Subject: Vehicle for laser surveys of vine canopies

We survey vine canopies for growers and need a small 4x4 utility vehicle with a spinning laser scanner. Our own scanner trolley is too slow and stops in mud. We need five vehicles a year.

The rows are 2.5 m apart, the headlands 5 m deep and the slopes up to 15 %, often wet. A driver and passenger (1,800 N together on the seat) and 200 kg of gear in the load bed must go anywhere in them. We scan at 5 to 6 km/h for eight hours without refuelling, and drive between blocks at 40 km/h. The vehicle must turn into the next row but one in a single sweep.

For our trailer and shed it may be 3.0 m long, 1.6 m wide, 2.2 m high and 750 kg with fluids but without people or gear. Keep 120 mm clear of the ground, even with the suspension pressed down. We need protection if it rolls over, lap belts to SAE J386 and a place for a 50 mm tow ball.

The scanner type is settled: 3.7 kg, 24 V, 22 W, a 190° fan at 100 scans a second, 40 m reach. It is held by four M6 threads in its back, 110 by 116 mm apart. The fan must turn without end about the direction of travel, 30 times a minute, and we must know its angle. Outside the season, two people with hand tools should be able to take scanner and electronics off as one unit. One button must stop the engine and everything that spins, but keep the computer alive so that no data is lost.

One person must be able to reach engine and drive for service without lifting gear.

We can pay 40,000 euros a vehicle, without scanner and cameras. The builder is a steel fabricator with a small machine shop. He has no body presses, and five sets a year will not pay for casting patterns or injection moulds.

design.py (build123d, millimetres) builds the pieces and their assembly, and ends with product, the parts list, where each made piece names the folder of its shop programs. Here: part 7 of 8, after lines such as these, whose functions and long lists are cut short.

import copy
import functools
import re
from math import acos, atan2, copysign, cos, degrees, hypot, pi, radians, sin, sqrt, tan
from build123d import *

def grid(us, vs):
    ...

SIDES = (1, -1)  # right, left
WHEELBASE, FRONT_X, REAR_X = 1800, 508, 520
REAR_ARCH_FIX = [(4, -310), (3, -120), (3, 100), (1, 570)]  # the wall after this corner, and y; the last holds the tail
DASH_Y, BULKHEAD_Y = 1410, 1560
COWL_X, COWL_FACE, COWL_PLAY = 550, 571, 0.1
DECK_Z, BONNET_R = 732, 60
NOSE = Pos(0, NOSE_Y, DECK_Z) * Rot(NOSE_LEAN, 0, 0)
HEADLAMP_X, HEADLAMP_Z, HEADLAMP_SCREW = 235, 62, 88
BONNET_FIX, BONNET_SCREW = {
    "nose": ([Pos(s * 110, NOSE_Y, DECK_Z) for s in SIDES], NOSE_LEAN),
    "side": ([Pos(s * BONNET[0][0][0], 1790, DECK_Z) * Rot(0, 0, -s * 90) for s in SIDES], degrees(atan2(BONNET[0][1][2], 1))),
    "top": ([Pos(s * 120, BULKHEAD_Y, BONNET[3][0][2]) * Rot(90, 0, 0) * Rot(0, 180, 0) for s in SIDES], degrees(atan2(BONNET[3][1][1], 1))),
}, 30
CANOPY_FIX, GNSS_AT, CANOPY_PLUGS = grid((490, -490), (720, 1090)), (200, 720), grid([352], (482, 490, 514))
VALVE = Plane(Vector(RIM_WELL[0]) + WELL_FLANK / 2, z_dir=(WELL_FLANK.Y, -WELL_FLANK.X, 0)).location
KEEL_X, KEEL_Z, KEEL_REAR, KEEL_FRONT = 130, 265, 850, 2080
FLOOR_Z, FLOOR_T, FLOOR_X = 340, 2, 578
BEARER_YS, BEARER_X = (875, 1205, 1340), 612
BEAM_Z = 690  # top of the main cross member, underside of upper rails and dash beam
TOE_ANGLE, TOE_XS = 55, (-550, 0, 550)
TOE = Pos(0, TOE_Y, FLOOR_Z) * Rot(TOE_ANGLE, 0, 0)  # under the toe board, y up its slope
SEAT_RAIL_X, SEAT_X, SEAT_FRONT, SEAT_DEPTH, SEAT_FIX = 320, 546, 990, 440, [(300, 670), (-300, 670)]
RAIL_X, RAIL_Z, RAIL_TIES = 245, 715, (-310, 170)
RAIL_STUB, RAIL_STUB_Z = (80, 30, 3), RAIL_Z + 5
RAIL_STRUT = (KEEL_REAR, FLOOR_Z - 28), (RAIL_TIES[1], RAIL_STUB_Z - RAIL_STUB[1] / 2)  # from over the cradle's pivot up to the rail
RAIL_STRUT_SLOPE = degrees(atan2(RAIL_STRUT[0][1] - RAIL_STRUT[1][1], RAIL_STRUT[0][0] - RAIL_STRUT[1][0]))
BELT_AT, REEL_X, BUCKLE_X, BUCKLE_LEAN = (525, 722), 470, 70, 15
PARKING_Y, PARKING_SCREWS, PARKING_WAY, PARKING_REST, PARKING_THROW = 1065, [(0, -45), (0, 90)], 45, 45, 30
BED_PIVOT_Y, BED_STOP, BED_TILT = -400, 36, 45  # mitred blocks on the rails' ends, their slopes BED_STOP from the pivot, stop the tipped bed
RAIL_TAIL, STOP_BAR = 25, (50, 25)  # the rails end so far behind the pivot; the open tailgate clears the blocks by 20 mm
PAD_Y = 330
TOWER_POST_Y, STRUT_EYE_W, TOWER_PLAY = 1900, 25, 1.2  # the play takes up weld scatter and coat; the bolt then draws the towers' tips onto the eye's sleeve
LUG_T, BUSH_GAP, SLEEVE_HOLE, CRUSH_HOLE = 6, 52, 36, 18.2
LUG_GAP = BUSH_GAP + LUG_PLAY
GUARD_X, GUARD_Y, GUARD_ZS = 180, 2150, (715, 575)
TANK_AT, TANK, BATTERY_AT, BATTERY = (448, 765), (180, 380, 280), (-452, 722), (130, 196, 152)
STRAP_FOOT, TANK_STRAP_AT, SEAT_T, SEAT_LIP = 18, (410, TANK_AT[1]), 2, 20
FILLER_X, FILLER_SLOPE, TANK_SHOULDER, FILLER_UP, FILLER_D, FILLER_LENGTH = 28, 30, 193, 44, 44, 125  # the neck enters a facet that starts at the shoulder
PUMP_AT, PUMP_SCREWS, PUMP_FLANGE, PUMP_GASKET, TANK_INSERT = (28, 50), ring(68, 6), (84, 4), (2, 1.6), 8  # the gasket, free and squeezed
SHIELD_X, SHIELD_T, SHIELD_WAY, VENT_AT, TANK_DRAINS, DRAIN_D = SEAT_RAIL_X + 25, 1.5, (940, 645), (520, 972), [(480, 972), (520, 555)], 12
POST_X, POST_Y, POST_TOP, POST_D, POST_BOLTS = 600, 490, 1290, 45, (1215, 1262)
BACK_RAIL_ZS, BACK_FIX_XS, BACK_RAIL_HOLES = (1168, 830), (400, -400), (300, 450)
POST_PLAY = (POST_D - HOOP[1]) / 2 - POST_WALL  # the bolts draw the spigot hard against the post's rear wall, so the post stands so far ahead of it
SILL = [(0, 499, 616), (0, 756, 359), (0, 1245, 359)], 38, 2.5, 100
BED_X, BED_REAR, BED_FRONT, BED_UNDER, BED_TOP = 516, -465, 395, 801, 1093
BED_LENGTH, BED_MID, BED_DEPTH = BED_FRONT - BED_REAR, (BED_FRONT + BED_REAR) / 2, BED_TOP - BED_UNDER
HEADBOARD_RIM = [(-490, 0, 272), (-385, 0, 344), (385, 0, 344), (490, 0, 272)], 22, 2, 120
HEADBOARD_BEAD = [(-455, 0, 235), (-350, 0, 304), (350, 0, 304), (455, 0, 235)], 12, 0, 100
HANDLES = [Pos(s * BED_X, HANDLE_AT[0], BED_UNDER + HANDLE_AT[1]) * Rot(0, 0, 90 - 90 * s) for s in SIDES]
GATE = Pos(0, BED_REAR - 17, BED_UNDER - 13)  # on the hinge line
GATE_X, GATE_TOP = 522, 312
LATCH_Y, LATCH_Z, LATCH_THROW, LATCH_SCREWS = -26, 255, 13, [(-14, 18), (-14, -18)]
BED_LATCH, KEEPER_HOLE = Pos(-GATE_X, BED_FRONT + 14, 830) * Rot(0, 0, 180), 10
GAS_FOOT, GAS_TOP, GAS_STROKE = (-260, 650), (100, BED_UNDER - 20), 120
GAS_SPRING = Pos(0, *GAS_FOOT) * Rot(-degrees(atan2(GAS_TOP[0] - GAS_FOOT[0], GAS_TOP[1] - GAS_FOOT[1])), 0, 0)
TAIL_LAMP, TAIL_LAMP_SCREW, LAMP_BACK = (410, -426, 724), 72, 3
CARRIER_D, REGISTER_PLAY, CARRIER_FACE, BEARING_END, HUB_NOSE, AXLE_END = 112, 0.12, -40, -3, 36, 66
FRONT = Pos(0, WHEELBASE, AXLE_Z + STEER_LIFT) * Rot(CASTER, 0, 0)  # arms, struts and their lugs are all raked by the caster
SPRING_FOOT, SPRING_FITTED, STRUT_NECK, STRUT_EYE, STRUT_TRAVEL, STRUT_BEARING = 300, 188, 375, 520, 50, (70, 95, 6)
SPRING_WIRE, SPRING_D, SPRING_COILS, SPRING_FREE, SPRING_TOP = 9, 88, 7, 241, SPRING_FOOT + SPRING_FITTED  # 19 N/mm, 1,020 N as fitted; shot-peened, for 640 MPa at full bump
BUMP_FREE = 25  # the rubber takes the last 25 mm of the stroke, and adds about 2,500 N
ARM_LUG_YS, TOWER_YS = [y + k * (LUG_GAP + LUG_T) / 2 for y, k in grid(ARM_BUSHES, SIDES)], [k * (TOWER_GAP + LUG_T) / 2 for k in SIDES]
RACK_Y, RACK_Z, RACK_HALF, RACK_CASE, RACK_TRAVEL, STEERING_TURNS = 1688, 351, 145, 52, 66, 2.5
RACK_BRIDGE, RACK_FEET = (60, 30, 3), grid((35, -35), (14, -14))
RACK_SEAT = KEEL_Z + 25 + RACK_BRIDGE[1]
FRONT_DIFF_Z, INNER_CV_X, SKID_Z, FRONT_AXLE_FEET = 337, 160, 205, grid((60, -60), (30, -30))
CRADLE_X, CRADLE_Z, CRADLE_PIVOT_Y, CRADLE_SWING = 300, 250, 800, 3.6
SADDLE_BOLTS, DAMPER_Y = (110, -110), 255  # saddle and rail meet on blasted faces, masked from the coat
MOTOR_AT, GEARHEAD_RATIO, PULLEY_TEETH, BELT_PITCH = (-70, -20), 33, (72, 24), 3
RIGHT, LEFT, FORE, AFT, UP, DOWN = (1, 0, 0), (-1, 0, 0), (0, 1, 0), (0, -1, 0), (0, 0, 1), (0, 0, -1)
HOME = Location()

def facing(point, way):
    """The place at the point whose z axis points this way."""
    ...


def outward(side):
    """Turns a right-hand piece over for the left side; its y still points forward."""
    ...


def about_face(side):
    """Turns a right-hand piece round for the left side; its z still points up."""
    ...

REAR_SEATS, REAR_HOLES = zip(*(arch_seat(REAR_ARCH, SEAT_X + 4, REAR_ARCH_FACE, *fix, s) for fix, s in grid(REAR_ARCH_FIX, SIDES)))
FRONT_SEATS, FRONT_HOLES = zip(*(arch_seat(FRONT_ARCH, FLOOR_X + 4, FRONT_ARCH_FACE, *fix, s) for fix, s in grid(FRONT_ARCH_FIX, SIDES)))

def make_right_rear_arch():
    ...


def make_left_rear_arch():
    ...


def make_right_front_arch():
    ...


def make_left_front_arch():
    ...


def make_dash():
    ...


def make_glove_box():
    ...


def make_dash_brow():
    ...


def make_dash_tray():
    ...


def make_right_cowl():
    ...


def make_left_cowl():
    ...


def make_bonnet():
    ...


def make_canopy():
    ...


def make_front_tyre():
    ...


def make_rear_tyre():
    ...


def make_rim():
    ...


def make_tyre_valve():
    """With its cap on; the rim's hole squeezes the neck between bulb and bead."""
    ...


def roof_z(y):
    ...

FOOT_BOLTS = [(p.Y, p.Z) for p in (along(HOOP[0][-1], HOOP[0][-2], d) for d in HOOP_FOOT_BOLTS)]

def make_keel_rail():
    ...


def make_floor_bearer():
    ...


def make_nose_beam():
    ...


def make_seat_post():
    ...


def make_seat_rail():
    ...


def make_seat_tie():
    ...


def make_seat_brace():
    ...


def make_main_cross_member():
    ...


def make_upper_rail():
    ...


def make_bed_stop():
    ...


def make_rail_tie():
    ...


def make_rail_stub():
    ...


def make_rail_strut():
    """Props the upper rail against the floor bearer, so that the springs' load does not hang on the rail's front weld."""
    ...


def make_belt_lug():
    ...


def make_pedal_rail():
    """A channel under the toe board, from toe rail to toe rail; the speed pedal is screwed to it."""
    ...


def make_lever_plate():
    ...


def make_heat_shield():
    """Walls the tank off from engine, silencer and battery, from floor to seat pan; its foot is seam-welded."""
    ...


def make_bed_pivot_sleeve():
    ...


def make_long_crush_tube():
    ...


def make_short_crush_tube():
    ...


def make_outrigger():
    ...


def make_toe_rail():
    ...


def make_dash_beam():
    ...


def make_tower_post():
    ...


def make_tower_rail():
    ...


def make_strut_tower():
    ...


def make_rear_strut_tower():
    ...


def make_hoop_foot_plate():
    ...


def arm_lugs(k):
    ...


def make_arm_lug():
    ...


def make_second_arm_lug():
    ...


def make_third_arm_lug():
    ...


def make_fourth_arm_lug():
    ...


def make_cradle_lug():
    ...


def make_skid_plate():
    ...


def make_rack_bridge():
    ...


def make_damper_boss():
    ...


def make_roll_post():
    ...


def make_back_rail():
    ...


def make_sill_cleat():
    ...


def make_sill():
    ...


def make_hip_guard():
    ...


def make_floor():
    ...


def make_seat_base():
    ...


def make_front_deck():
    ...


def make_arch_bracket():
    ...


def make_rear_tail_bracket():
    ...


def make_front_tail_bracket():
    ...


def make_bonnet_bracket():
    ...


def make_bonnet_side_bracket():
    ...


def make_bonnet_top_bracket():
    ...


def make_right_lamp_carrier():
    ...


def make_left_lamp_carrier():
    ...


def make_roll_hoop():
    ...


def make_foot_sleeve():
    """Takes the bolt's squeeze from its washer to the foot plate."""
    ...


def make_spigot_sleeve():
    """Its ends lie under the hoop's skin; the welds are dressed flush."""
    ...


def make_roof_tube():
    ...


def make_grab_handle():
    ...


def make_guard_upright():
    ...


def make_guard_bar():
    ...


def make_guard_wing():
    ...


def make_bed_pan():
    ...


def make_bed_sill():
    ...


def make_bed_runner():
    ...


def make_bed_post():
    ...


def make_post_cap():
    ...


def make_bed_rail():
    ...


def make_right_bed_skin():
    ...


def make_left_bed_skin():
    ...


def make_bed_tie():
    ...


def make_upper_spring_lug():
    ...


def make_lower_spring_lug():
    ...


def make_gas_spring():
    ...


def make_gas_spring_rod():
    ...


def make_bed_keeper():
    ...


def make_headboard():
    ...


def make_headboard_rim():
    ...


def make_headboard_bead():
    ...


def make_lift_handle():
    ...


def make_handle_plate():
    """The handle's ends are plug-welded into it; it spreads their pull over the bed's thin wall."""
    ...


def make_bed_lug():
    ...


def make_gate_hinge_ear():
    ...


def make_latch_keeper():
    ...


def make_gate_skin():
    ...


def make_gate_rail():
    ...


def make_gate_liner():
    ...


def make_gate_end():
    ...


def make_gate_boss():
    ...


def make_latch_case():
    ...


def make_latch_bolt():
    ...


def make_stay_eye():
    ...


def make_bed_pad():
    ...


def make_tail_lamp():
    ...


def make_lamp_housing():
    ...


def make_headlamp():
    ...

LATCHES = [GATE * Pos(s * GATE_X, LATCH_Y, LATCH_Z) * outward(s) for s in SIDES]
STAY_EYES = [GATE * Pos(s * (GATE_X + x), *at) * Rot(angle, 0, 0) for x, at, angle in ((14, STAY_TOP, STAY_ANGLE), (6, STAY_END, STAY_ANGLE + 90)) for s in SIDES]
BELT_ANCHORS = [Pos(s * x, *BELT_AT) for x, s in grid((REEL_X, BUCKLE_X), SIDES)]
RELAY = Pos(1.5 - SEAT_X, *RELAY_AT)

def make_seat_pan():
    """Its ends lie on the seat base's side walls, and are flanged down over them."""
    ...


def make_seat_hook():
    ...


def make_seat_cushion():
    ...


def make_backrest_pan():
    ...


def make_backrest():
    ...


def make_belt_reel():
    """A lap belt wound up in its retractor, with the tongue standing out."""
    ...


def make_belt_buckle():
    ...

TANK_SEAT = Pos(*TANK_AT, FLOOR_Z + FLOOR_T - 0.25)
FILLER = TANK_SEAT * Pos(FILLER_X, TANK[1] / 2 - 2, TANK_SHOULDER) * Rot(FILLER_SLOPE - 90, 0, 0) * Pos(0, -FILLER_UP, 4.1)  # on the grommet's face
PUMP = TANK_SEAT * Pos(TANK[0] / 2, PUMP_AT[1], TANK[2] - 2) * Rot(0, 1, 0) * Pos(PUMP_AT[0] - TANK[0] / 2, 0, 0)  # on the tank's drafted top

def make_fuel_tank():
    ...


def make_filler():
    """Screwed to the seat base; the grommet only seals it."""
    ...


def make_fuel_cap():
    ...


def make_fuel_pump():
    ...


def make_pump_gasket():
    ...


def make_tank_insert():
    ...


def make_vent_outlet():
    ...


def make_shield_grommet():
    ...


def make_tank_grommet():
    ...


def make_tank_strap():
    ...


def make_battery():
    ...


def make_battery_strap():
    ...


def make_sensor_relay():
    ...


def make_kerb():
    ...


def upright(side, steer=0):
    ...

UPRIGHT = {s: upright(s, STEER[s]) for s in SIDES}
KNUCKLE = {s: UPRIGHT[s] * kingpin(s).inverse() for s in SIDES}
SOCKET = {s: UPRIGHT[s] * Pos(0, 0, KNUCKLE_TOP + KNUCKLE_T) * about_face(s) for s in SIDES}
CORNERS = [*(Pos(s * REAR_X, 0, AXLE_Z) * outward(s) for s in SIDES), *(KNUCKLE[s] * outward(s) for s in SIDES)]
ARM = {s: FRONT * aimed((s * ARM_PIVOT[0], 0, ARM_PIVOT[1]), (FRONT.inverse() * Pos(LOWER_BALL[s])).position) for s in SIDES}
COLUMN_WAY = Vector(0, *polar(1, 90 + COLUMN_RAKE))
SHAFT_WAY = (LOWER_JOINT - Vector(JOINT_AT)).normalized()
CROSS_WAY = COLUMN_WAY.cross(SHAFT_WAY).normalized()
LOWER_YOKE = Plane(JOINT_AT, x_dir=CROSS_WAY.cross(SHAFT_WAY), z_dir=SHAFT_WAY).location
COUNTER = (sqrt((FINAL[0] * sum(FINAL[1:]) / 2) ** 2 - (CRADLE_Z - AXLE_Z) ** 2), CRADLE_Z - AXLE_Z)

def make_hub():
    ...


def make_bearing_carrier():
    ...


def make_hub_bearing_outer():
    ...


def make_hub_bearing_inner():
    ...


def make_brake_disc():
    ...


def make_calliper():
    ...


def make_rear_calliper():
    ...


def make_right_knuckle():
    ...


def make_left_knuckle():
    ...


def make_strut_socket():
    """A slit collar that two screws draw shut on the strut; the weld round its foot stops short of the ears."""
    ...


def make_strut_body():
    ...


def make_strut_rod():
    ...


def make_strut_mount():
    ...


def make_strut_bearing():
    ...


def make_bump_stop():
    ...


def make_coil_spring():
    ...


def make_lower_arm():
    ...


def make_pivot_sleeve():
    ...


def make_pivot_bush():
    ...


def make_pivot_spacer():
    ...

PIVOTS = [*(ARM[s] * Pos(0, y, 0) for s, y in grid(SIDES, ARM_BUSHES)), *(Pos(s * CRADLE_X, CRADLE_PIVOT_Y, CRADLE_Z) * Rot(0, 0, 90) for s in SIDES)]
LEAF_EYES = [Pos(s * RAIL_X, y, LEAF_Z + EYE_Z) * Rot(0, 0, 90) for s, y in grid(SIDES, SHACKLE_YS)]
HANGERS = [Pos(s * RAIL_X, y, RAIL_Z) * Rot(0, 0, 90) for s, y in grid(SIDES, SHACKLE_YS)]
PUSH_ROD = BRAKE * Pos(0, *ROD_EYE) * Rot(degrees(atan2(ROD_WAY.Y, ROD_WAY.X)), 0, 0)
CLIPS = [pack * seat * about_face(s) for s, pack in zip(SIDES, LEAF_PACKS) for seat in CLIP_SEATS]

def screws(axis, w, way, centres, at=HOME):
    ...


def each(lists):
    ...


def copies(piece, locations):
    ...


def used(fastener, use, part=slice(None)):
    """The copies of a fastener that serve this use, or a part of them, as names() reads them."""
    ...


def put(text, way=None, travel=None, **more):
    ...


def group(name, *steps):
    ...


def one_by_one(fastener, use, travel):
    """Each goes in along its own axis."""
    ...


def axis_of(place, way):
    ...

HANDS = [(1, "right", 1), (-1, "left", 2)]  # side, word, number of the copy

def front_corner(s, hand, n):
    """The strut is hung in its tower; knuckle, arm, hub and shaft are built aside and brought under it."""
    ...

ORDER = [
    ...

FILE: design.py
    put("Screw M8x16 5-6", DOWN, 80), put("Front axle case, Front pinion, Front crown wheel", path=[(0, 52, 0), (0, 0, 230), (0, -52, 0), (800, 0, 0)]),
    put("Screw M8x16 1-4", DOWN, 30), put("Inner CV joint 1", RIGHT, 100), put("Inner CV joint 2", LEFT, 100), put("Rack housing, Rack bar, Steering pinion", RIGHT, 260),
    put(used("Screw M8x16", "rack"), DOWN, 140), put("Yoke 3, Slip yoke, Yoke cross 2", path=[COLUMN_WAY * 32, (800, 0, 0)]),
    put("Cross pin 3", CROSS_WAY, 50), *each(front_corner(*hand) for hand in HANDS),
    put("Bolt M12x90 1 4", axis_of(FRONT, FORE), 110), put("Bolt M12x90 2-3", axis_of(FRONT, AFT), 110),
    put("Locknut M12 1 4", path=[axis_of(FRONT, AFT) * 33, (0, 0, -80)]), put("Locknut M12 2-3", path=[axis_of(FRONT, FORE) * 33, (0, 0, -80)]),
    group(
        "power unit", put("Engine plate"), put("Cradle rail 1", RIGHT, 50), put("Cradle rail 2", LEFT, 50), put("Short crush tube 1-3", RIGHT, 60),
        put("Short crush tube 5-7", LEFT, 60), put("Cradle post 1-4", UP, 20), put("Cradle tie 1-2", UP, 70), put("Hitch beam", UP, 290), put("Bow tube", UP, 60),
        put("Cradle cross tube", DOWN, 20), put("Cradle tube cap 1", RIGHT, 20), put("Cradle tube cap 2", LEFT, 20),
        put("V brace", RIGHT, 650), put("Hitch plate", RIGHT, 170), put("Spring seat 1-2", UP, 20), put("Pivot sleeve 5", RIGHT, 60), put("Pivot sleeve 6", LEFT, 60),
        put("Pivot bush 5", RIGHT, 70), put("Pivot bush 6", LEFT, 70), put("Pivot spacer 5", RIGHT, 70), put("Pivot spacer 6", LEFT, 70),
        group(
            "transaxle", put("Left gear case"), put("Axle seal 2", RIGHT, 40), put("Stub seal 1-2", RIGHT, 40), put("Case dowel 1-2", RIGHT, 20),
            group(
                "gear train", put("Countershaft"), put("Large key", FORE, 20), put("First wheel", RIGHT, 90), put("Wheel spacer", RIGHT, 30),
                put("Roller bearing outer 1, Roller bearing inner 1", RIGHT, 30), put("Roller bearing outer 2, Roller bearing inner 2", LEFT, 80),
                group(
                    "differential", put("Differential cage, Side gear 1-2"), put("Final wheel", LEFT, 80), put("Ring dowel 1-2", RIGHT, 100), put("Screw M10x30 1-8", RIGHT, 100),
                    put("Large bearing outer 1, Large bearing inner 1", RIGHT, 30), put("Large bearing outer 2, Large bearing inner 2", LEFT, 30),
                ),
                put("@differential", -Vector(0, *COUNTER).normalized(), 100),
                group("input shaft", put("Input shaft"), put("Gear bearing outer 1, Gear bearing inner 1", RIGHT, 30), put("Gear bearing outer 2, Gear bearing inner 2", LEFT, 80)),
                put("@input shaft", UP, 30),
            ),
            put("@gear train", RIGHT, 140),
            group("right case", put("Right gear case"), put("Axle seal 1", LEFT, 40)),
            put("@right case", RIGHT, 90), put(used("Screw M8x25", "case"), RIGHT, 90), put("Oil plug 1-2", RIGHT, 30), put("Breather", RIGHT, 40),
            put("Take-off case, Take-off sleeve", LEFT, 50), put("Screw M8x25 50-51", LEFT, 110),
            put("Hydrostatic case, Hydrostatic motor shaft, Hydrostatic pump shaft", LEFT, 130), put("Screw M8x120 1-3", LEFT, 140), put("Engine, Crankshaft", FORE, 50),
            put("Screw M8x25 52", path=[(0, -31, 0), (0, 0, 30)]), put("Screw M8x25 53", path=[(0, -33, 0), (0, 0, 20)]), put("Screw M8x25 54", AFT, 160),
            put("Screw M8x25 55", path=[(0, -33, 0), (20, 0, 0)]),
        ),
        put("@transaxle", UP, 420), put("Screw M8x20 1-4", DOWN, 40), put("Rear propeller shaft, Front propeller shaft, Centre bearing", FORE, 570),
        group(
            "right axle tube", put("Right axle tube"), put("Axle saddle 1", RIGHT, 170), put("Axle flange 1", LEFT, 20), put("Brake plate 1", RIGHT, 20),
        ),
        put("@right axle tube", path=[(20, 0, 0), (0, 0, 100), (180, 0, 0)]),
        group(
            "left axle tube", put("Left axle tube"), put("Axle saddle 2", RIGHT, 320), put("Axle flange 2", RIGHT, 20), put("Brake plate 2", LEFT, 20),
        ),
        put("@left axle tube", path=[(-8, 0, 0), (0, 0, 33), (-320, 0, 0)]), put("Screw M8x25 34-38", path=[(33, 0, 0), (0, 0, 130)]),
        put("Screw M8x25 39-41", path=[(33, 0, 0), (0, 0, -120)]), put("Screw M8x25 42-46", path=[(-33, 0, 0), (0, 0, 130)]),
        put("Screw M8x25 47-49", path=[(-43, 0, 0), (0, 0, -120)]), put("Bolt M12x65 1", path=[(68, 0, 0), (0, 0, 110)]), put("Bolt M12x65 2", RIGHT, 230),
        put("Bolt M12x65 3", path=[(-68, 0, 0), (0, 0, 110)]), put("Bolt M12x65 4", LEFT, 230), put("Locknut M12 19", path=[(-18, 0, 0), (0, -130, 0)]),
        put("Locknut M12 20", path=[(-18, 0, 0), (0, 0, -60)]), put("Locknut M12 21", path=[(18, 0, 0), (0, -130, 0)]),
        put("Locknut M12 22", path=[(18, 0, 0), (0, 0, -60)]),
        group(
            "right rear hub", put("Bearing carrier 1"), put("Hub bearing outer 1, Hub bearing inner 1", LEFT, 50),
            group("right rear flange", put("Hub 1"), put("Wheel stud 1-4", LEFT, 50)),
            put("@right rear flange", RIGHT, 60), put("Thrust ring 1", UP, 100), put("Right axle shaft", LEFT, 130), put("Hub washer 1", RIGHT, 50),
            put("Locknut M20 1", RIGHT, 40),
        ),
        put("@right rear hub", RIGHT, 450),
        group(
            "left rear hub", put("Bearing carrier 2"), put("Hub bearing outer 2, Hub bearing inner 2", RIGHT, 50),
            group("left rear flange", put("Hub 2"), put("Wheel stud 5-8", RIGHT, 50)),
            put("@left rear flange", LEFT, 60), put("Thrust ring 2", UP, 100), put("Left axle shaft", RIGHT, 130), put("Hub washer 2", LEFT, 50),
            put("Locknut M20 2", LEFT, 40),
        ),
        put("@left rear hub", LEFT, 540), put("Screw M8x25 1-2", path=[(-33, 0, 0), (0, 0, 20)]), put("Screw M8x25 3", path=[(-33, 0, 0), (0, -20, 0)]),
        put("Screw M8x25 4", path=[(-33, 0, 0), (0, 20, 0)]), put("Screw M8x25 5", path=[(33, 0, 0), (0, 20, 0)]), put("Screw M8x25 6", path=[(33, 0, 0), (0, -20, 0)]),
        put("Screw M8x25 7-8", path=[(33, 0, 0), (0, 0, 20)]), put("Brake disc 1", RIGHT, 90), put("Brake disc 2", LEFT, 90), put("Rear calliper 1-2", UP, 140),
        put("Screw M8x25 17", path=[(-33, 0, 0), (0, 0, 20)]), put("Screw M8x25 18", path=[(-33, 0, 0), (0, 20, 0)]),
        put("Screw M8x25 19-20", path=[(33, 0, 0), (0, 0, 20)]), put("Silencer", FORE, 740), put(used("Screw M8x20", "silencer"), DOWN, 40),
        put("Oil tank", UP, 330), put(used("Screw M8x16", "oil tank"), DOWN, 130),
        put("Short leaf 1-2", UP, 20), put("Second leaf 1-2", UP, 20),
        *each([group(f"{hand} clipped leaf", put(f"Middle leaf {n}"), *(put(f"Rebound clip {k + 1}", axis_of(CLIPS[k], DOWN), 40) for k in (2 * n - 2, 2 * n - 1))),
               put(f"@{hand} clipped leaf", UP, 20)] for _, hand, n in HANDS),
        put("Fourth leaf 1-2", UP, 40), put("Fifth leaf 1-2", UP, 40), put("Screw M8x35 1-2", UP, 60), put("Main leaf 1-2", UP, 40),
        put("Clip spacer 1-4", UP, 60), *one_by_one("Screw M6x65", "clip", 120), *one_by_one("Locknut M6", "clip", 30),
        put("Leaf clamp 1-2", UP, 20), put(used("Screw M8x50", "leaf"), UP, 70),
        put("Axle buffer 1-2", UP, 30), put("Eye bush 1-2", RIGHT, 70), put("Eye bush 3-4", LEFT, 70), put("Pivot spacer 7-8", RIGHT, 70),
        put("Pivot spacer 9-10", LEFT, 70),
    ),
    put("@power unit", AFT, 2010), put(used("Screw M8x16", "centre bearing"), DOWN, 110),
    put("Bolt M12x90 5", RIGHT, 110), put("Bolt M12x90 6", LEFT, 110), put("Locknut M12 5", path=[(-33, 0, 0), (0, 0, 20)]),
    put("Locknut M12 6", path=[(33, 0, 0), (0, 0, 20)]), put("Shackle 1-8", UP, 170), put("Bolt M12x90 7-10", RIGHT, 110), put("Bolt M12x90 11-14", LEFT, 110),
    put("Locknut M12 7-10", path=[(-33, 0, 0), (0, 0, 20)]), put("Locknut M12 11-14", path=[(33, 0, 0), (0, 0, 20)]), put("Damper body 1, Damper rod 1", RIGHT, 20),
    put("Damper body 2, Damper rod 2", LEFT, 20), put("Eye sleeve 1 3", RIGHT, 40), put("Eye sleeve 2 4", LEFT, 40), put("Bolt M12x90 15", RIGHT, 110),
    put("Bolt M12x90 16", LEFT, 110), put("Locknut M12 15", path=[(-33, 0, 0), (0, -20, 0)]), put("Locknut M12 16", path=[(33, 0, 0), (0, -20, 0)]),
    put("Bolt M12x55 3", RIGHT, 70), put("Bolt M12x55 4", LEFT, 70), put("Battery", UP, 60), put("Battery strap", UP, 170),
    group(
        "fuel tank", put("Fuel tank"), put("Tank grommet", axis_of(FILLER, UP), 40), put("Tank insert 1-6", axis_of(PUMP, UP), 30), put("Pump gasket", axis_of(PUMP, UP), 20),
        put("Fuel pump", axis_of(PUMP, UP), 300), put(used("Screw M5x12", "pump"), axis_of(PUMP, UP), 50),
    ),
    put("@fuel tank", UP, 360), put("Tank strap", UP, 360), put(used("Panel screw", "strap"), UP, 30),
    put("Filler", axis_of(FILLER, UP), 130), put(used("Screw M5x12", "filler"), FORE, 90), put("Fuel cap", axis_of(FILLER, UP), 30),
    put("Sensor relay", UP, 130), put(used("Screw M5x12", "relay"), LEFT, 30), put(used("Locknut M5", "relay"), path=[(20, 0, 0), (0, 0, 70)]),
    put("Pedal base, Pedal", axis_of(TOE, UP), 400), put(used("Screw M8x16", "pedal"), axis_of(TOE, UP), 400),
    put("Master cylinder, Master piston, Push rod", path=[(0, 44, 0), (0, 0, 450)]), put("Brake pedal base, Brake pedal, Pedal clevis", axis_of(PUSH_ROD, AFT), 150),
    put(used("Screw M8x30", "brake"), AFT, 150), put(used("Screw M8x25", "brake"), AFT, 150),
    put(used("Locknut M8", "brake", slice(0, 1)), path=[(0, 16, 0), (20, 0, 0), (0, 0, 450)]), put(used("Locknut M8", "brake", slice(1, 2)), path=[(0, 150, 0), (0, 0, 450)]),
    put(used("Locknut M8", "brake", slice(2, 4)), path=[(0, 20, 0), (0, 0, 350)]),
    put("Parking ratchet, Parking lever", UP, 400), put(used("Screw M8x16", "parking"), path=[(0, 0, 30), (80, 0, 0), (0, 0, 400)]),
    put("Drive lever gate, Drive lever", UP, 200), put(used("Screw M5x16", "drive lever"), path=[(0, 18, 0), (-60, 0, 0), (0, 0, 200)]),
    put(used("Locknut M5", "drive lever"), path=[(0, -20, 0), (0, 0, 200)]),
    put("Expansion bottle", UP, 140), put(used("Screw M5x12", "bottle"), UP, 150), put(used("Locknut M5", "bottle"), path=[(0, 0, -60), (0, 40, 0), (700, 0, 0)]),
    put("Lower shaft", path=[SHAFT_WAY * -230, (-60, -60, 0)]), put("Column bush 1", path=[(0, 14.78, -17.62), (50, 0, 0)]),
    put("Column bush 2", COLUMN_WAY, 40), put("Yoke 1-2, Yoke cross", LEFT, 120, aside={"Lower shaft-1": SHAFT_WAY * 34}),
    put("Cross pin 2", axis_of(LOWER_YOKE, LEFT), 50), put("Steering shaft", COLUMN_WAY, 140),
    put("Cross pin 1", -CROSS_WAY, 50),
    group(
        "dash", put("Dash"), put("Insert 4-5", AFT, 20), put("Glove box, Dash tray", AFT, 140), put("Dash brow", AFT, 20),
        put("Meter", AFT, 30), put("Key switch", AFT, 30), put("Stop button", AFT, 30),
        put("Nut M20 1-3", FORE, 30), put("Lever gate, Range lever", AFT, 60), put("Screw M5x16 1", AFT, 30), put("Screw M5x16 2", path=[(0, -23, 0), (0, 0, 20)]),
        put("Locknut M5 1-2", FORE, 30), put("Fuse box", AFT, 50), put(used("Screw M5x16", "fuse box"), AFT, 40), put(used("Locknut M5", "fuse box"), FORE, 30),
    ),
    put("@dash", path=[(0, -70, 0), (0, -240, 185), (1300, 0, 0)]), put(used("Panel screw", "dash"), AFT, 30), put("Column shroud", COLUMN_WAY, 250),
    put("Screw M3x6 4-5", AFT, 20), put("Steering key", (0, 0.766, 0.6428), 30),
    group("steering wheel", put("Steering wheel"), put("Wheel core", -COLUMN_WAY, 60)),
    put("@steering wheel", COLUMN_WAY, 80), put("Steering washer", COLUMN_WAY, 40), put("Locknut M12 31", COLUMN_WAY, 40),
    put("Right cowl", UP, 300), put("Left cowl", UP, 300), put("Cowl washer 1", path=[(-23, 0, 0), (0, 0, 220)]), put("Cowl washer 2", path=[(-23, 0, 0), (0, 0, 160)]),
    put("Cowl washer 3", path=[(23, 0, 0), (0, 0, 220)]), put("Cowl washer 4", path=[(23, 0, 0), (0, 0, 160)]), put("Screw M6x12 1", path=[(-33, 0, 0), (0, 0, 220)]),
    put("Screw M6x12 2", path=[(-33, 0, 0), (0, 0, 160)]), put("Screw M6x12 3", path=[(33, 0, 0), (0, 0, 220)]), put("Screw M6x12 4", path=[(33, 0, 0), (0, 0, 160)]),
    group(
        "bonnet", put("Bonnet"), put("Headlamp 1-2", (0, 0.9781, 0.2079), 70), put("Screw M5x16 5-8", (0, 0.9781, 0.2079), 40),
        put("Locknut M5 3-6", (0, -0.9781, -0.2079), 30),
    ),
    put("@bonnet", UP, 450), *one_by_one("Panel washer", "bonnet", 20), *one_by_one("Panel screw", "bonnet", 30),
    put("Lamp housing 1-2", AFT, 60), put("Tail lamp 1-2", AFT, 60), put(used("Panel screw", "tail lamp"), AFT, 50),
    put("Belt reel 1-2, Belt buckle 1-2", path=[(0, 80, 0), (0, 0, 600)]), put("Bolt M12x30 1-4", path=[(60, 0, 0), (0, 60, 0), (0, 0, 600)]),
    put(used("Locknut M12", "belt"), path=[(-26, 0, 0), (0, 100, 0), (0, 0, 600)]),
    *[put(name, path=[(0, 15, 0), (0, 0, 60), (0, 100, 0), (0, 0, 215), (1300, 0, 0)]) for name in ("Seat pan", "Seat cushion")],
    put("Seat screw 1-2", FORE, 90), put("Backrest pan", UP, 380), put(used("Panel screw", "backrest"), path=[(0, 23, 0), (0, 0, 360)]),
    put("Backrest", path=[(0, 9, 0), (0, 0, 340)]),
    group(
        "front guard", put("Guard upright 1-2"), put("Short crush tube 4", AFT, 60), put("Short crush tube 8", AFT, 60), put("Guard bar 1", UP, 60),
        put("Guard bar 2", AFT, 50), put("Guard wing 1-2", UP, 200),
    ),
    put("@front guard", UP, 70), put("Bolt M12x110 1-2", FORE, 130), put("Locknut M12 25", path=[(0, -23, 0), (30, 0, 0)]),
    put("Locknut M12 26", path=[(0, -23, 0), (-30, 0, 0)]),
    group(
        "roll frame", put("Roll hoop 1"), put("Roof tube 1-2", LEFT, 30), put("Roll hoop 2", LEFT, 30), put("Grab handle", DOWN, 190),
        put("Foot sleeve 1-2", RIGHT, 50), put("Foot sleeve 3-4", LEFT, 50), put("Spigot sleeve 1-4", AFT, 50),
    ),
    put("@roll frame", UP, 540), put("Saddle washer 1-4", AFT, 30), put("Bolt M10x25 1-4", AFT, 50), put("Foot washer 1-2", RIGHT, 30), put("Foot washer 3-4", LEFT, 30),
    put("Bolt M10x50 1-2", RIGHT, 70), put("Bolt M10x50 3-4", LEFT, 70), put("Right rear arch", RIGHT, 90),
    put("Left rear arch", LEFT, 90), put("Right front arch", RIGHT, 60), put("Left front arch", LEFT, 60), *one_by_one("Panel washer", "arch", 20),
    *one_by_one("Screw M5x16", "arch", 30), *one_by_one("Locknut M5", "arch", 20), put("Bed pad 1-2", UP, 20), put("Screw M5x12 24-25", UP, 40),
    group(
        "bed", put("Bed pan"), put("Bed sill 1-2", RIGHT, 1050), put("Bed runner 1", RIGHT, 310), put("Bed runner 2", LEFT, 310), put("Bed tie", DOWN, 70),
        put("Upper spring lug", DOWN, 50), put("Bed post 1-4", UP, 340), put("Post cap 1-4", UP, 20), put("Bed rail 1-2", UP, 50), put("Handle plate 1-2", DOWN, 90),
        put("Right bed skin", RIGHT, 40), put("Left bed skin", LEFT, 40), put("Headboard", UP, 330), put("Headboard rim", UP, 110), put("Headboard bead", AFT, 40), put("Lift handle 1", RIGHT, 40),
        put("Lift handle 2", LEFT, 40), put("Bed lug 1-4", DOWN, 70), put("Gate hinge ear 1-2", UP, 340), put("Latch keeper 1-2", UP, 80),
    ),
    put("@bed", UP, 160), put("Bolt M12x90 17", path=[(-103, 0, 0), (0, -20, 0)]), put("Bolt M12x90 18", path=[(103, 0, 0), (0, -20, 0)]),
    put("Locknut M12 17", path=[(323, 0, 0), (0, 0, -50)]), put("Locknut M12 18", path=[(-323, 0, 0), (0, 0, -50)]),
    put("Gas spring, Gas spring rod", path=[(0, 0, -100), (-160, 0, 0), (0, -460, 0)]), put("Shoulder screw 3", path=[(60, 0, 0), (0, -460, 0)]),
    put("Shoulder screw 4", path=[(163, 0, 0), (0, 0, -590)]), put("Latch case 3, Latch bolt 3", RIGHT, 1100), put("Screw M5x12 22-23", AFT, 890),
    put("Locknut M5 9", path=[(0, 13, 0), (0, 0, 20)]), put("Locknut M5 10", path=[(0, 13, 0), (0, 0, -20)]),
    group(
        "tailgate", put("Gate skin"), put("Gate rail", UP, 20), put("Gate liner", RIGHT, 1060), put("Gate end 1-2", UP, 350), put("Gate boss 1", RIGHT, 30),
        put("Gate boss 2", LEFT, 30),
    ),
    put("@tailgate", UP, 340), put("Shoulder screw 1", RIGHT, 40), put("Shoulder screw 2", LEFT, 40), put("Latch case 1, Latch bolt 1", path=[(-18, 0, 0), (0, -40, 0)]),
    put("Latch case 2, Latch bolt 2", path=[(18, 0, 0), (0, -40, 0)]), put(used("Panel screw", "latch"), AFT, 50), put("Stay eye 1-2", UP, 50), put("Stay eye 3", RIGHT, 20),
    put("Stay eye 4", LEFT, 20), put("Screw M5x12 20", RIGHT, 30), put("Screw M5x12 21", LEFT, 30), put("Screw M5x16 3", RIGHT, 30), put("Screw M5x16 4", LEFT, 30),
    put("Locknut M5 7", path=[(-13, 0, 0), (0, -20, 0)]), put("Locknut M5 8", path=[(13, 0, 0), (0, -20, 0)]),
    group("rear right wheel", put("Rim 1"), put("Tyre valve 1", axis_of(CORNERS[0] * VALVE, DOWN), 45), put("Rear tyre 1", axis_of(CORNERS[0], RIGHT), 240)),
    put("@rear right wheel", RIGHT, 330),
    group("rear left wheel", put("Rim 2"), put("Tyre valve 2", axis_of(CORNERS[1] * VALVE, DOWN), 45), put("Rear tyre 2", axis_of(CORNERS[1], RIGHT), 240)),
    put("@rear left wheel", LEFT, 330),
    group("front right wheel", put("Rim 3"), put("Tyre valve 3", axis_of(CORNERS[2] * VALVE, DOWN), 45), put("Front tyre 1", axis_of(CORNERS[2], RIGHT), 240)),
    put("@front right wheel", axis_of(CORNERS[2], RIGHT), 300),
    group("front left wheel", put("Rim 4"), put("Tyre valve 4", axis_of(CORNERS[3] * VALVE, DOWN), 45), put("Front tyre 2", axis_of(CORNERS[3], RIGHT), 240)),
    put("@front left wheel", path=[axis_of(CORNERS[3], RIGHT) * 40, (-390, 0, 0)]), put("Wheel nut 1-4", RIGHT, 30), put("Wheel nut 5-8", LEFT, 30),
    put("Wheel nut 9-12", axis_of(CORNERS[2], RIGHT), 30), put("Wheel nut 13-16", axis_of(CORNERS[3], RIGHT), 30),
    group(
        "sensor box", put("Box top"), put("Right box end", UP, 220), put("Left box end", UP, 220), put("Box bottom", AFT, 150), put("Lid tab 1-2", AFT, 20),
        put("Clinch nut 1", path=[(0, 3, 0), (0, 0, -100), (0, 20, 0)]), put("Clinch nut 2", path=[(0, 80, 0), (0, 0, -100), (0, -20, 0)]),
        put("Clinch nut 3", path=[(0, 100, 0), (250, 0, 0), (0, 0, 40)]), put("Clinch nut 4", path=[(0, 80, 0), (0, 0, -100), (0, -20, 0)]),
        put("Clinch nut 5", path=[(0, 100, 0), (-10, 0, 0), (0, 0, 40)]), put("Clinch nut 6", path=[(0, 3, 0), (0, 0, -100), (0, -20, 0)]),
        put("Clinch nut 7", path=[(0, 65, 0), (-160, 0, 0), (0, 0, 40)]), put("Clinch nut 8", path=[(0, 65, 0), (-160, 0, 0), (0, 0, 210)]),
        put("Clinch nut 9", path=[(0, 40, 0), (0, 0, 100), (0, 20, 0)]), put("Clinch nut 10-11", FORE, 20),
        put("Clinch nut 12", path=[(0, -50, 0), (0, 0, -100), (0, -20, 0)]), put("Clinch nut 13", path=[(0, -3, 0), (0, 0, 100), (0, -20, 0)]),
        put("Clinch nut 14", path=[(0, -50, 0), (0, 0, -100), (0, -20, 0)]), put("Clinch nut 15", path=[(0, -65, 0), (0, 0, 100), (0, -20, 0)]),
        put("Clinch nut 16", path=[(0, -30, 0), (20, 0, 0), (0, 0, 40)]), put("Clinch nut 17", path=[(0, -30, 0), (20, 0, 0), (0, 0, 210)]),
        put("Clinch nut 18", path=[(0, -3, 0), (0, 0, -100), (0, -20, 0)]), put("Clinch nut 19", path=[(0, -3, 0), (0, 0, 100), (0, -20, 0)]),
        put(used("Clinch nut", "lid foot"), path=[(0, 0, 60), (0, -40, 0)]), put("Grommet", UP, 20), put("Twin gland", UP, 20), put("Gland nut", path=[(0, 0, -40), (0, 50, 0)]),
        group(
            "spinning head", put("Head housing"), put("Large bearing outer 3, Large bearing inner 3", AFT, 40), put("Spindle seal", AFT, 30), put("Spindle", AFT, 150),
            put("Bearing spacer", FORE, 130), put("Large bearing outer 4, Large bearing inner 4", FORE, 70), put("Head upright", FORE, 50), put("Lead bush", FORE, 20),
            put("Screw M5x16 9-12", FORE, 30), put("Head rest", AFT, 70), put("Screw M6x40", DOWN, 70), put("Spin motor, Spin motor shaft", AFT, 160),
            put("Screw M4x16 1-4", FORE, 50), put("Small key", path=[(3.86, 0, 1.04), (0, 50, 0)]), put("Spindle pulley", FORE, 60),
            group("belted pulley", put("Motor pulley"), put("Belt", path=[(MOTOR_AT[0] / 2, 0, MOTOR_AT[1] / 2), (0, 30, 0)])),
            put("@belted pulley", FORE, 40), put("Set screw", UP, 20), put("Pulley flange", FORE, 40), put("Encoder ring", FORE, 30), put("Spindle nut", FORE, 30), put("Encoder reader", UP, 90),
            put("Screw M4x8 11-12", FORE, 40), put("Rotor bush", FORE, 60), put("Drive cover", FORE, 50), put("Insert 1-3", FORE, 20), put("Cover screw 1-4", AFT, 40),
            put("Slip ring stator, Slip ring rotor", FORE, 70), put("Screw M3x6 1-3", FORE, 30), put("Head base", RIGHT, 200), put("Screw M5x16 13-17", DOWN, 40),
            put("Scanner cradle", AFT, 20), put("Screw M6x16 1-6", AFT, 40), put("Scanner body, Scanner hood, Scanner plug, Scanner mirror", UP, 200),
            put("Screw M6x20 1-2", FORE, 190), put("Screw M6x20 3", path=[(0, 23, 0), (0, 0, 40)]), put("Screw M6x20 4", path=[(0, 23, 0), (110, 0, 0)]),
        ),
        put("@spinning head", UP, 20), put("Screw M8x25 56-59", UP, 40), put("Locknut M8 9-12", path=[(0, 0, -33), (0, -20, 0)]), put("Motor plug, Data plug, Encoder plug, Panel plug", UP, 30),
        put("Mast antenna", UP, 30), put("Stick antenna", RIGHT, 30), put("Nut M20 4-8", path=[(0, 0, -33), (0, -20, 0)]),
        put("Nut M20 9", path=[(-15, 0, 0), (0, 80, 138.56), (0, -150, 0)]),
        group(
            "cameras", put("Camera stand"), put("Light sensor", UP, 20), put("Screw M4x12 1", path=[(0, 0, -18), (20, 0, 0)]),
            put("Screw M4x12 2", path=[(0, 0, -18), (80, 0, 0)]), put("Camera 1", RIGHT, 60), put("Camera 2", LEFT, 60), put("Thermal camera", RIGHT, 120),
            put("Screw M4x12 3-8", FORE, 30),
        ),
        put("@cameras", UP, 20), put(used("Panel screw", "stand"), UP, 210),
        group(
            "back plate", put("Back plate"), put("Standoff 1-4", AFT, 20), put("Power board", UP, 100), put("Screw M3x8 1-4", AFT, 20), put("Computer", UP, 340),
            put("Network switch", UP, 330), put("Motor driver", UP, 320), put("Converter", UP, 320), put("Screw M4x8 1-8", AFT, 80), put("Inertial unit", UP, 130),
            put("Screw M4x8 9-10", FORE, 30), put("Gland", FORE, 20), put("Clamp saddle 1 3", UP, 130), put("Clamp saddle 2", RIGHT, 70), put("Clamp saddle 4", LEFT, 70),
            put("Screw M6x16 7-14", AFT, 30), put("Clamp liner 5-8", FORE, 40), put("Clamp handle 1-2", RIGHT, 30),
        ),
        put("@back plate", FORE, 80), put("Screw M5x12 12-19", FORE, 30), put("Lid gasket", RIGHT, 830), put("Box lid", AFT, 50), put("Screw M5x12 1-11", AFT, 30),
        put(used("Screw M5x12", "lid foot"), DOWN, 30),
    ),
    put("@sensor box", AFT, 200), put("Clamp liner 1-4", FORE, 40), put("Clamp cap 1-2", path=[(0, 23, 0), (80, 0, 0)]),
    put("Clamp cap 3-4", path=[(0, 23, 0), (-80, 0, 0)]), put(used("Screw M8x50", "clamp"), FORE, 70), put("Canopy buffer 1-4", UP, 20),
    group("canopy", put("Canopy"), put("Satellite receiver", (0, 0.0246, 0.9997), 30), put("Nut M20 10", (0, -0.0246, -0.9997), 30), *one_by_one("Blanking plug", "canopy", 20)),
    put("@canopy", UP, 190), put("Canopy washer 1-4", UP, 30), put("Canopy screw 1-4", UP, 80),
]


if __name__ == "__main__":
    assembly = Compound(children=[
        HOME * make_right_rear_arch(),  # Right rear arch-1
        HOME * make_left_rear_arch(),  # Left rear arch-1
        HOME * make_right_front_arch(),  # Right front arch-1
        HOME * make_left_front_arch(),  # Left front arch-1
        HOME * make_dash(),  # Dash-1
        HOME * make_glove_box(),  # Glove box-1
        HOME * make_dash_brow(),  # Dash brow-1
        HOME * make_dash_tray(),  # Dash tray-1
        HOME * make_right_cowl(),  # Right cowl-1
        HOME * make_left_cowl(),  # Left cowl-1
        HOME * make_bonnet(),  # Bonnet-1
        HOME * make_canopy(),  # Canopy-1
        *copies(make_front_tyre(), CORNERS[2:]),  # Front tyre
        *copies(make_rear_tyre(), CORNERS[:2]),  # Rear tyre
        *copies(make_rim(), CORNERS),  # Rim
        *copies(make_tyre_valve(), [corner * VALVE for corner in CORNERS]),  # Tyre valve
        *copies(make_keel_rail(), [Pos(s * KEEL_X, KEEL_REAR, KEEL_Z) for s in SIDES]),  # Keel rail
        *copies(make_floor_bearer(), [Pos(0, y, FLOOR_Z - 25) for y in BEARER_YS]),  # Floor bearer
        Pos(0, KEEL_FRONT + 25, KEEL_Z) * make_nose_beam(),  # Nose beam-1
        *copies(make_seat_post(), [Pos(s * SEAT_RAIL_X, BEARER_YS[0], FLOOR_Z) for s in SIDES]),  # Seat post
        *copies(make_seat_rail(), [Pos(s * SEAT_RAIL_X, POST_Y + 25, BEAM_Z - 25) for s in SIDES]),  # Seat rail
        *copies(make_seat_tie(), [Pos(0, y, BEAM_Z - 15) for y in (700, BEARER_YS[0])]),  # Seat tie
        *copies(make_seat_brace(), [Pos(s * SEAT_RAIL_X, KEEL_REAR, BEAM_Z - 50) * Rot(-45, 0, 0) * Pos(0, 0, -180) for s in SIDES]),  # Seat brace
        Pos(0, POST_Y, BEAM_Z - 25) * make_main_cross_member(),  # Main cross member-1
        *copies(make_upper_rail(), [Pos(s * RAIL_X, 0, RAIL_Z) for s in SIDES]),  # Upper rail
        *copies(make_bed_stop(), [Pos(s * RAIL_X, BED_PIVOT_Y - RAIL_TAIL - STOP_BAR[1] / 2, RAIL_Z) for s in SIDES]),  # Bed stop
        *copies(make_rail_tie(), [Pos(0, y, RAIL_Z) for y in RAIL_TIES]),  # Rail tie
        *copies(make_rail_stub(), [Pos(0, RAIL_TIES[1], RAIL_STUB_Z) * outward(s) for s in SIDES]),  # Rail stub
        *copies(make_rail_strut(), [Pos(s * CRADLE_X, *RAIL_STRUT[1]) * Rot(RAIL_STRUT_SLOPE, 0, 0) for s in SIDES]),  # Rail strut
        *copies(make_belt_lug(), BELT_ANCHORS),  # Belt lug
        TOE * make_pedal_rail(),  # Pedal rail-1
        Pos(0, PARKING_Y, FLOOR_Z) * make_lever_plate(),  # Lever plate-1
        HOME * make_heat_shield(),  # Heat shield-1
        *copies(make_bed_pivot_sleeve(), [Pos(s * RAIL_X, BED_PIVOT_Y, RAIL_Z) for s in SIDES]),  # Bed pivot sleeve
        *copies(make_long_crush_tube(), [facing((s * GUARD_X, KEEL_FRONT + 25, KEEL_Z), FORE) for s in SIDES]),  # Long crush tube
        *copies(make_short_crush_tube(), [at for s in SIDES for at in screws("x", s * CRADLE_X, 1, grid((*SADDLE_BOLTS, DAMPER_Y), [CRADLE_Z])) + screws("y", GUARD_Y, 1, [(s * GUARD_X, KEEL_Z)])]),  # Short crush tube
        *copies(make_outrigger(), [Pos(s * (RAIL_X + 25), y, RAIL_Z + 5) * outward(s) for s, (_, y) in grid(SIDES, REAR_ARCH_FIX[:-1])]),  # Outrigger
        *copies(make_toe_rail(), [TOE * Pos(x, 0, -20) for x in TOE_XS]),  # Toe rail
        Pos(0, BULKHEAD_Y + 40, BEAM_Z + 20) * make_dash_beam(),  # Dash beam-1
        *copies(make_tower_post(), [Pos(s * KEEL_X, TOWER_POST_Y, KEEL_Z + 25) for s in SIDES]),  # Tower post
        *copies(make_tower_rail(), [Pos(s * KEEL_X, BULKHEAD_Y + 80, BEAM_Z + 20) for s in SIDES]),  # Tower rail
        FRONT * Pos(0, TOWER_YS[0], 0) * make_strut_tower(),  # Strut tower-1
        FRONT * Pos(0, TOWER_YS[1], 0) * make_rear_strut_tower(),  # Rear strut tower-1
        *copies(make_hoop_foot_plate(), [Pos(s * (COWL_FACE + 5), BULKHEAD_Y + 5, BEAM_Z) for s in SIDES]),  # Hoop foot plate
        *copies(make_arm_lug(), arm_lugs(0)),  # Arm lug
        *copies(make_second_arm_lug(), arm_lugs(1)),  # Second arm lug
        *copies(make_third_arm_lug(), arm_lugs(2)),  # Third arm lug
        *copies(make_fourth_arm_lug(), arm_lugs(3)),  # Fourth arm lug
        *copies(make_cradle_lug(), [Pos(s * CRADLE_X + k * (LUG_GAP + LUG_T) / 2, CRADLE_PIVOT_Y, CRADLE_Z) for s, k in grid(SIDES, SIDES)]),  # Cradle lug
        Pos(0, WHEELBASE, SKID_Z) * make_skid_plate(),  # Skid plate-1
        Pos(0, RACK_Y, RACK_SEAT - RACK_BRIDGE[1] / 2) * make_rack_bridge(),  # Rack bridge-1
        *copies(make_damper_boss(), [Pos(s * (RAIL_X + 25), DAMPER_Y, RAIL_Z) * outward(s) for s in SIDES]),  # Damper boss
        *copies(make_roll_post(), [Pos(s * POST_X, POST_Y + POST_PLAY, BEAM_Z) for s in SIDES]),  # Roll post

        *copies(make_back_rail(), [Pos(0, POST_Y, z) for z in BACK_RAIL_ZS]),  # Back rail
        *copies(make_sill_cleat(), [Pos(s * POST_X, 0, 0) * Pos(SILL[0][0]) for s in SIDES]),  # Sill cleat
        *copies(make_sill(), [Pos(s * POST_X, 0, 0) for s in SIDES]),  # Sill
        *copies(make_hip_guard(), [Pos(s * POST_X, 0, 0) for s in SIDES]),  # Hip guard
        HOME * make_floor(),  # Floor-1
        Pos(0, SEAT_FRONT, FLOOR_Z + FLOOR_T) * make_seat_base(),  # Seat base-1
        Pos(0, WHEELBASE, DECK_Z) * make_front_deck(),  # Front deck-1
        *copies(make_arch_bracket(), REAR_SEATS[:-2] + FRONT_SEATS[:-2]),  # Arch bracket
        *copies(make_rear_tail_bracket(), REAR_SEATS[-2:]),  # Rear tail bracket
        *copies(make_front_tail_bracket(), FRONT_SEATS[-2:]),  # Front tail bracket
        *copies(make_bonnet_bracket(), BONNET_FIX["nose"][0]),  # Bonnet bracket
        *copies(make_bonnet_side_bracket(), BONNET_FIX["side"][0]),  # Bonnet side bracket
        *copies(make_bonnet_top_bracket(), BONNET_FIX["top"][0]),  # Bonnet top bracket
        Pos(TAIL_LAMP[0], TAIL_LAMP[1], BEAM_Z) * make_right_lamp_carrier(),  # Right lamp carrier-1
        Pos(-TAIL_LAMP[0], TAIL_LAMP[1], BEAM_Z) * make_left_lamp_carrier(),  # Left lamp carrier-1
        *copies(make_roll_hoop(), [Pos(s * POST_X, 0, 0) for s in SIDES]),  # Roll hoop
        *copies(make_foot_sleeve(), [Pos(s * POST_X, *bolt) for s, bolt in grid(SIDES, FOOT_BOLTS)]),  # Foot sleeve
        *copies(make_spigot_sleeve(), [Pos(s * POST_X, POST_Y, z) for s, z in grid(SIDES, POST_BOLTS)]),  # Spigot sleeve
        *copies(make_roof_tube(), [Pos(0, y, roof_z(y)) for _, y in CANOPY_FIX[:2]]),  # Roof tube
        Pos(POST_X, 0, 0) * make_grab_handle(),  # Grab handle-1
        *copies(make_guard_upright(), [Pos(s * GUARD_X, GUARD_Y, KEEL_Z) for s in SIDES]),  # Guard upright
        *copies(make_guard_bar(), [Pos(0, GUARD_Y, z) for z in GUARD_ZS]),  # Guard bar
        *copies(make_guard_wing(), [Pos(s * (GUARD_X + 20), GUARD_Y, 0) * about_face(s) for s in SIDES]),  # Guard wing
        Pos(0, BED_MID, BED_UNDER) * make_bed_pan(),  # Bed pan-1
        *copies(make_bed_sill(), [Pos(0, y, BED_UNDER - 15) for y in (BED_REAR + 15, BED_FRONT - 15)]),  # Bed sill
        *copies(make_bed_runner(), [Pos(s * RAIL_X, BED_MID, BED_UNDER - 25) for s in SIDES]),  # Bed runner
        *copies(make_bed_post(), [Pos(s * (BED_X + 15), y, BED_UNDER) for s, y in grid(SIDES, (BED_REAR + 15, BED_FRONT - 15))]),  # Bed post
        *copies(make_post_cap(), [Pos(s * (BED_X + 15), y, BED_TOP) for s, y in grid(SIDES, (BED_REAR + 15, BED_FRONT - 15))]),  # Post cap
        *copies(make_bed_rail(), [Pos(s * (BED_X + 15), BED_MID, BED_TOP - 15) for s in SIDES]),  # Bed rail
        Pos(BED_X, BED_MID, BED_UNDER) * make_right_bed_skin(),  # Right bed skin-1
        Pos(-BED_X, BED_MID, BED_UNDER) * make_left_bed_skin(),  # Left bed skin-1
        Pos(0, GAS_TOP[0] + 42, GAS_TOP[1]) * make_bed_tie(),  # Bed tie-1
        Pos(0, *GAS_TOP) * make_upper_spring_lug(),  # Upper spring lug-1
        Pos(0, *GAS_FOOT) * make_lower_spring_lug(),  # Lower spring lug-1
        GAS_SPRING * make_gas_spring(),  # Gas spring-1
        GAS_SPRING * make_gas_spring_rod(),  # Gas spring rod-1
        Pos(BED_LATCH.position) * Pos(-8, 0, 0) * make_bed_keeper(),  # Bed keeper-1
        Pos(0, BED_FRONT, BED_UNDER) * make_headboard(),  # Headboard-1
        Pos(0, BED_FRONT - HEADBOARD_RIM[1] / 2, BED_UNDER) * make_headboard_rim(),  # Headboard rim-1
        Pos(0, BED_FRONT - HEADBOARD_BEAD[1] / 2, BED_UNDER) * make_headboard_bead(),  # Headboard bead-1
        *copies(make_lift_handle(), HANDLES),  # Lift handle
        *copies(make_handle_plate(), HANDLES),  # Handle plate
        *copies(make_bed_lug(), [Pos(s * RAIL_X + k * 30, BED_PIVOT_Y, RAIL_Z) for s, k in grid(SIDES, SIDES)]),  # Bed lug
        *copies(make_gate_hinge_ear(), [GATE * Pos(s * (GATE_X + 8), 0, 0) for s in SIDES]),  # Gate hinge ear
        *copies(make_latch_keeper(), [GATE * Pos(s * (GATE_X + 8), LATCH_Y, LATCH_Z) for s in SIDES]),  # Latch keeper
        GATE * make_gate_skin(),  # Gate skin-1
        GATE * Pos(0, -11, GATE_TOP - 15) * make_gate_rail(),  # Gate rail-1
        GATE * make_gate_liner(),  # Gate liner-1
        *copies(make_gate_end(), [GATE * Pos(s * (GATE_X + 1.5), 0, 0) for s in SIDES]),  # Gate end
        *copies(make_gate_boss(), [GATE * Pos(s * (GATE_X + 3), 0, 0) * outward(s) for s in SIDES]),  # Gate boss
        *copies(make_latch_case(), [*LATCHES, BED_LATCH]),  # Latch case
        *copies(make_latch_bolt(), [*(GATE * Pos(s * GATE_X, LATCH_Y, LATCH_Z) * about_face(s) for s in SIDES), BED_LATCH]),  # Latch bolt
        *copies(make_stay_eye(), STAY_EYES),  # Stay eye
        *copies(make_bed_pad(), [Pos(s * RAIL_X, PAD_Y, RAIL_Z + 25) for s in SIDES]),  # Bed pad
        *copies(make_tail_lamp(), [Pos(s * TAIL_LAMP[0], TAIL_LAMP[1] - LAMP_BACK, TAIL_LAMP[2]) for s in SIDES]),  # Tail lamp
        *copies(make_lamp_housing(), [Pos(s * TAIL_LAMP[0], *TAIL_LAMP[1:]) for s in SIDES]),  # Lamp housing
        *copies(make_headlamp(), [NOSE * Pos(s * HEADLAMP_X, 0, HEADLAMP_Z) for s in SIDES]),  # Headlamp
        Pos(0, SEAT_FRONT, BEAM_Z) * make_seat_pan(),  # Seat pan-1
        *copies(make_seat_hook(), [Pos(s * SEAT_RAIL_X, SEAT_FRONT - SEAT_DEPTH, BEAM_Z) for s in SIDES]),  # Seat hook
        Pos(0, SEAT_FRONT, BEAM_Z + SEAT_T) * make_seat_cushion(),  # Seat cushion-1
        Pos(0, POST_Y + 15, sum(BACK_RAIL_ZS) / 2) * make_backrest_pan(),  # Backrest pan-1
        Pos(0, POST_Y + 16.5, sum(BACK_RAIL_ZS) / 2) * Rot(-90, 0, 0) * make_backrest(),  # Backrest-1
        *copies(make_belt_reel(), BELT_ANCHORS[:2]),  # Belt reel
        *copies(make_belt_buckle(), [at * Rot(-BUCKLE_LEAN, 0, 0) for at in BELT_ANCHORS[2:]]),  # Belt buckle
        TANK_SEAT * make_fuel_tank(),  # Fuel tank-1
        FILLER * make_filler(),  # Filler-1
        FILLER * Pos(0, 0, FILLER_LENGTH) * make_fuel_cap(),  # Fuel cap-1
        PUMP * Pos(0, 0, PUMP_GASKET[1]) * make_fuel_pump(),  # Fuel pump-1
        PUMP * make_pump_gasket(),  # Pump gasket-1
        *copies(make_tank_insert(), screws("z", 0, 1, PUMP_SCREWS, PUMP)),  # Tank insert
        Pos(*VENT_AT, FLOOR_Z + FLOOR_T) * make_vent_outlet(),  # Vent outlet-1
        facing((SHIELD_X, *SHIELD_WAY), RIGHT) * make_shield_grommet(),  # Shield grommet-1
        FILLER * make_tank_grommet(),  # Tank grommet-1
        Pos(*TANK_STRAP_AT, FLOOR_Z + FLOOR_T) * make_tank_strap(),  # Tank strap-1
        Pos(*BATTERY_AT, FLOOR_Z + FLOOR_T) * make_battery(),  # Battery-1
        Pos(*BATTERY_AT, FLOOR_Z + FLOOR_T) * make_battery_strap(),  # Battery strap-1
        RELAY * make_sensor_relay(),  # Sensor relay-1
        *copies(make_kerb(), [Pos(x + k * (size[0] / 2 + 1.7), y, FLOOR_Z + FLOOR_T) for (x, y), size in ((TANK_AT, TANK), (BATTERY_AT, BATTERY)) for k in SIDES]),  # Kerb
        *copies(make_hub(), CORNERS),  # Hub
        *copies(make_bearing_carrier(), CORNERS),  # Bearing carrier
        *copies(make_hub_bearing_outer(), [corner * facing((CARRIER_FACE, 0, 0), RIGHT) for corner in CORNERS]),  # Hub bearing outer
        *copies(make_hub_bearing_inner(), [corner * facing((CARRIER_FACE, 0, 0), RIGHT) for corner in CORNERS]),  # Hub bearing inner
        *copies(make_brake_disc(), CORNERS),  # Brake disc
        *copies(make_calliper(), CORNERS[2:]),  # Calliper
        *copies(make_rear_calliper(), CORNERS[:2]),  # Rear calliper
        KNUCKLE[1] * make_right_knuckle(),  # Right knuckle-1
        KNUCKLE[-1] * make_left_knuckle(),  # Left knuckle-1
        *copies(make_strut_socket(), SOCKET.values()),  # Strut socket
        *copies(make_strut_body(), [UPRIGHT[s] for s in SIDES]),  # Strut body
        *copies(make_strut_rod(), [upright(s) for s in SIDES]),  # Strut rod
        *copies(make_strut_mount(), [upright(s) for s in SIDES]),  # Strut mount
        *copies(make_strut_bearing(), [upright(s) * Pos(0, 0, SPRING_TOP) for s in SIDES]),  # Strut bearing
        *copies(make_bump_stop(), [upright(s) * Pos(0, 0, STRUT_NECK + BUMP_FREE) for s in SIDES]),  # Bump stop
        *copies(make_coil_spring(), [upright(s) * Pos(0, 0, SPRING_FOOT) for s in SIDES]),  # Coil spring
        *copies(make_lower_arm(), [ARM[s] for s in SIDES]),  # Lower arm
        *copies(make_pivot_sleeve(), PIVOTS + HANGERS),  # Pivot sleeve
        *copies(make_pivot_bush(), PIVOTS + HANGERS),  # Pivot bush
        *copies(make_pivot_spacer(), PIVOTS + LEAF_EYES + HANGERS),  # Pivot spacer
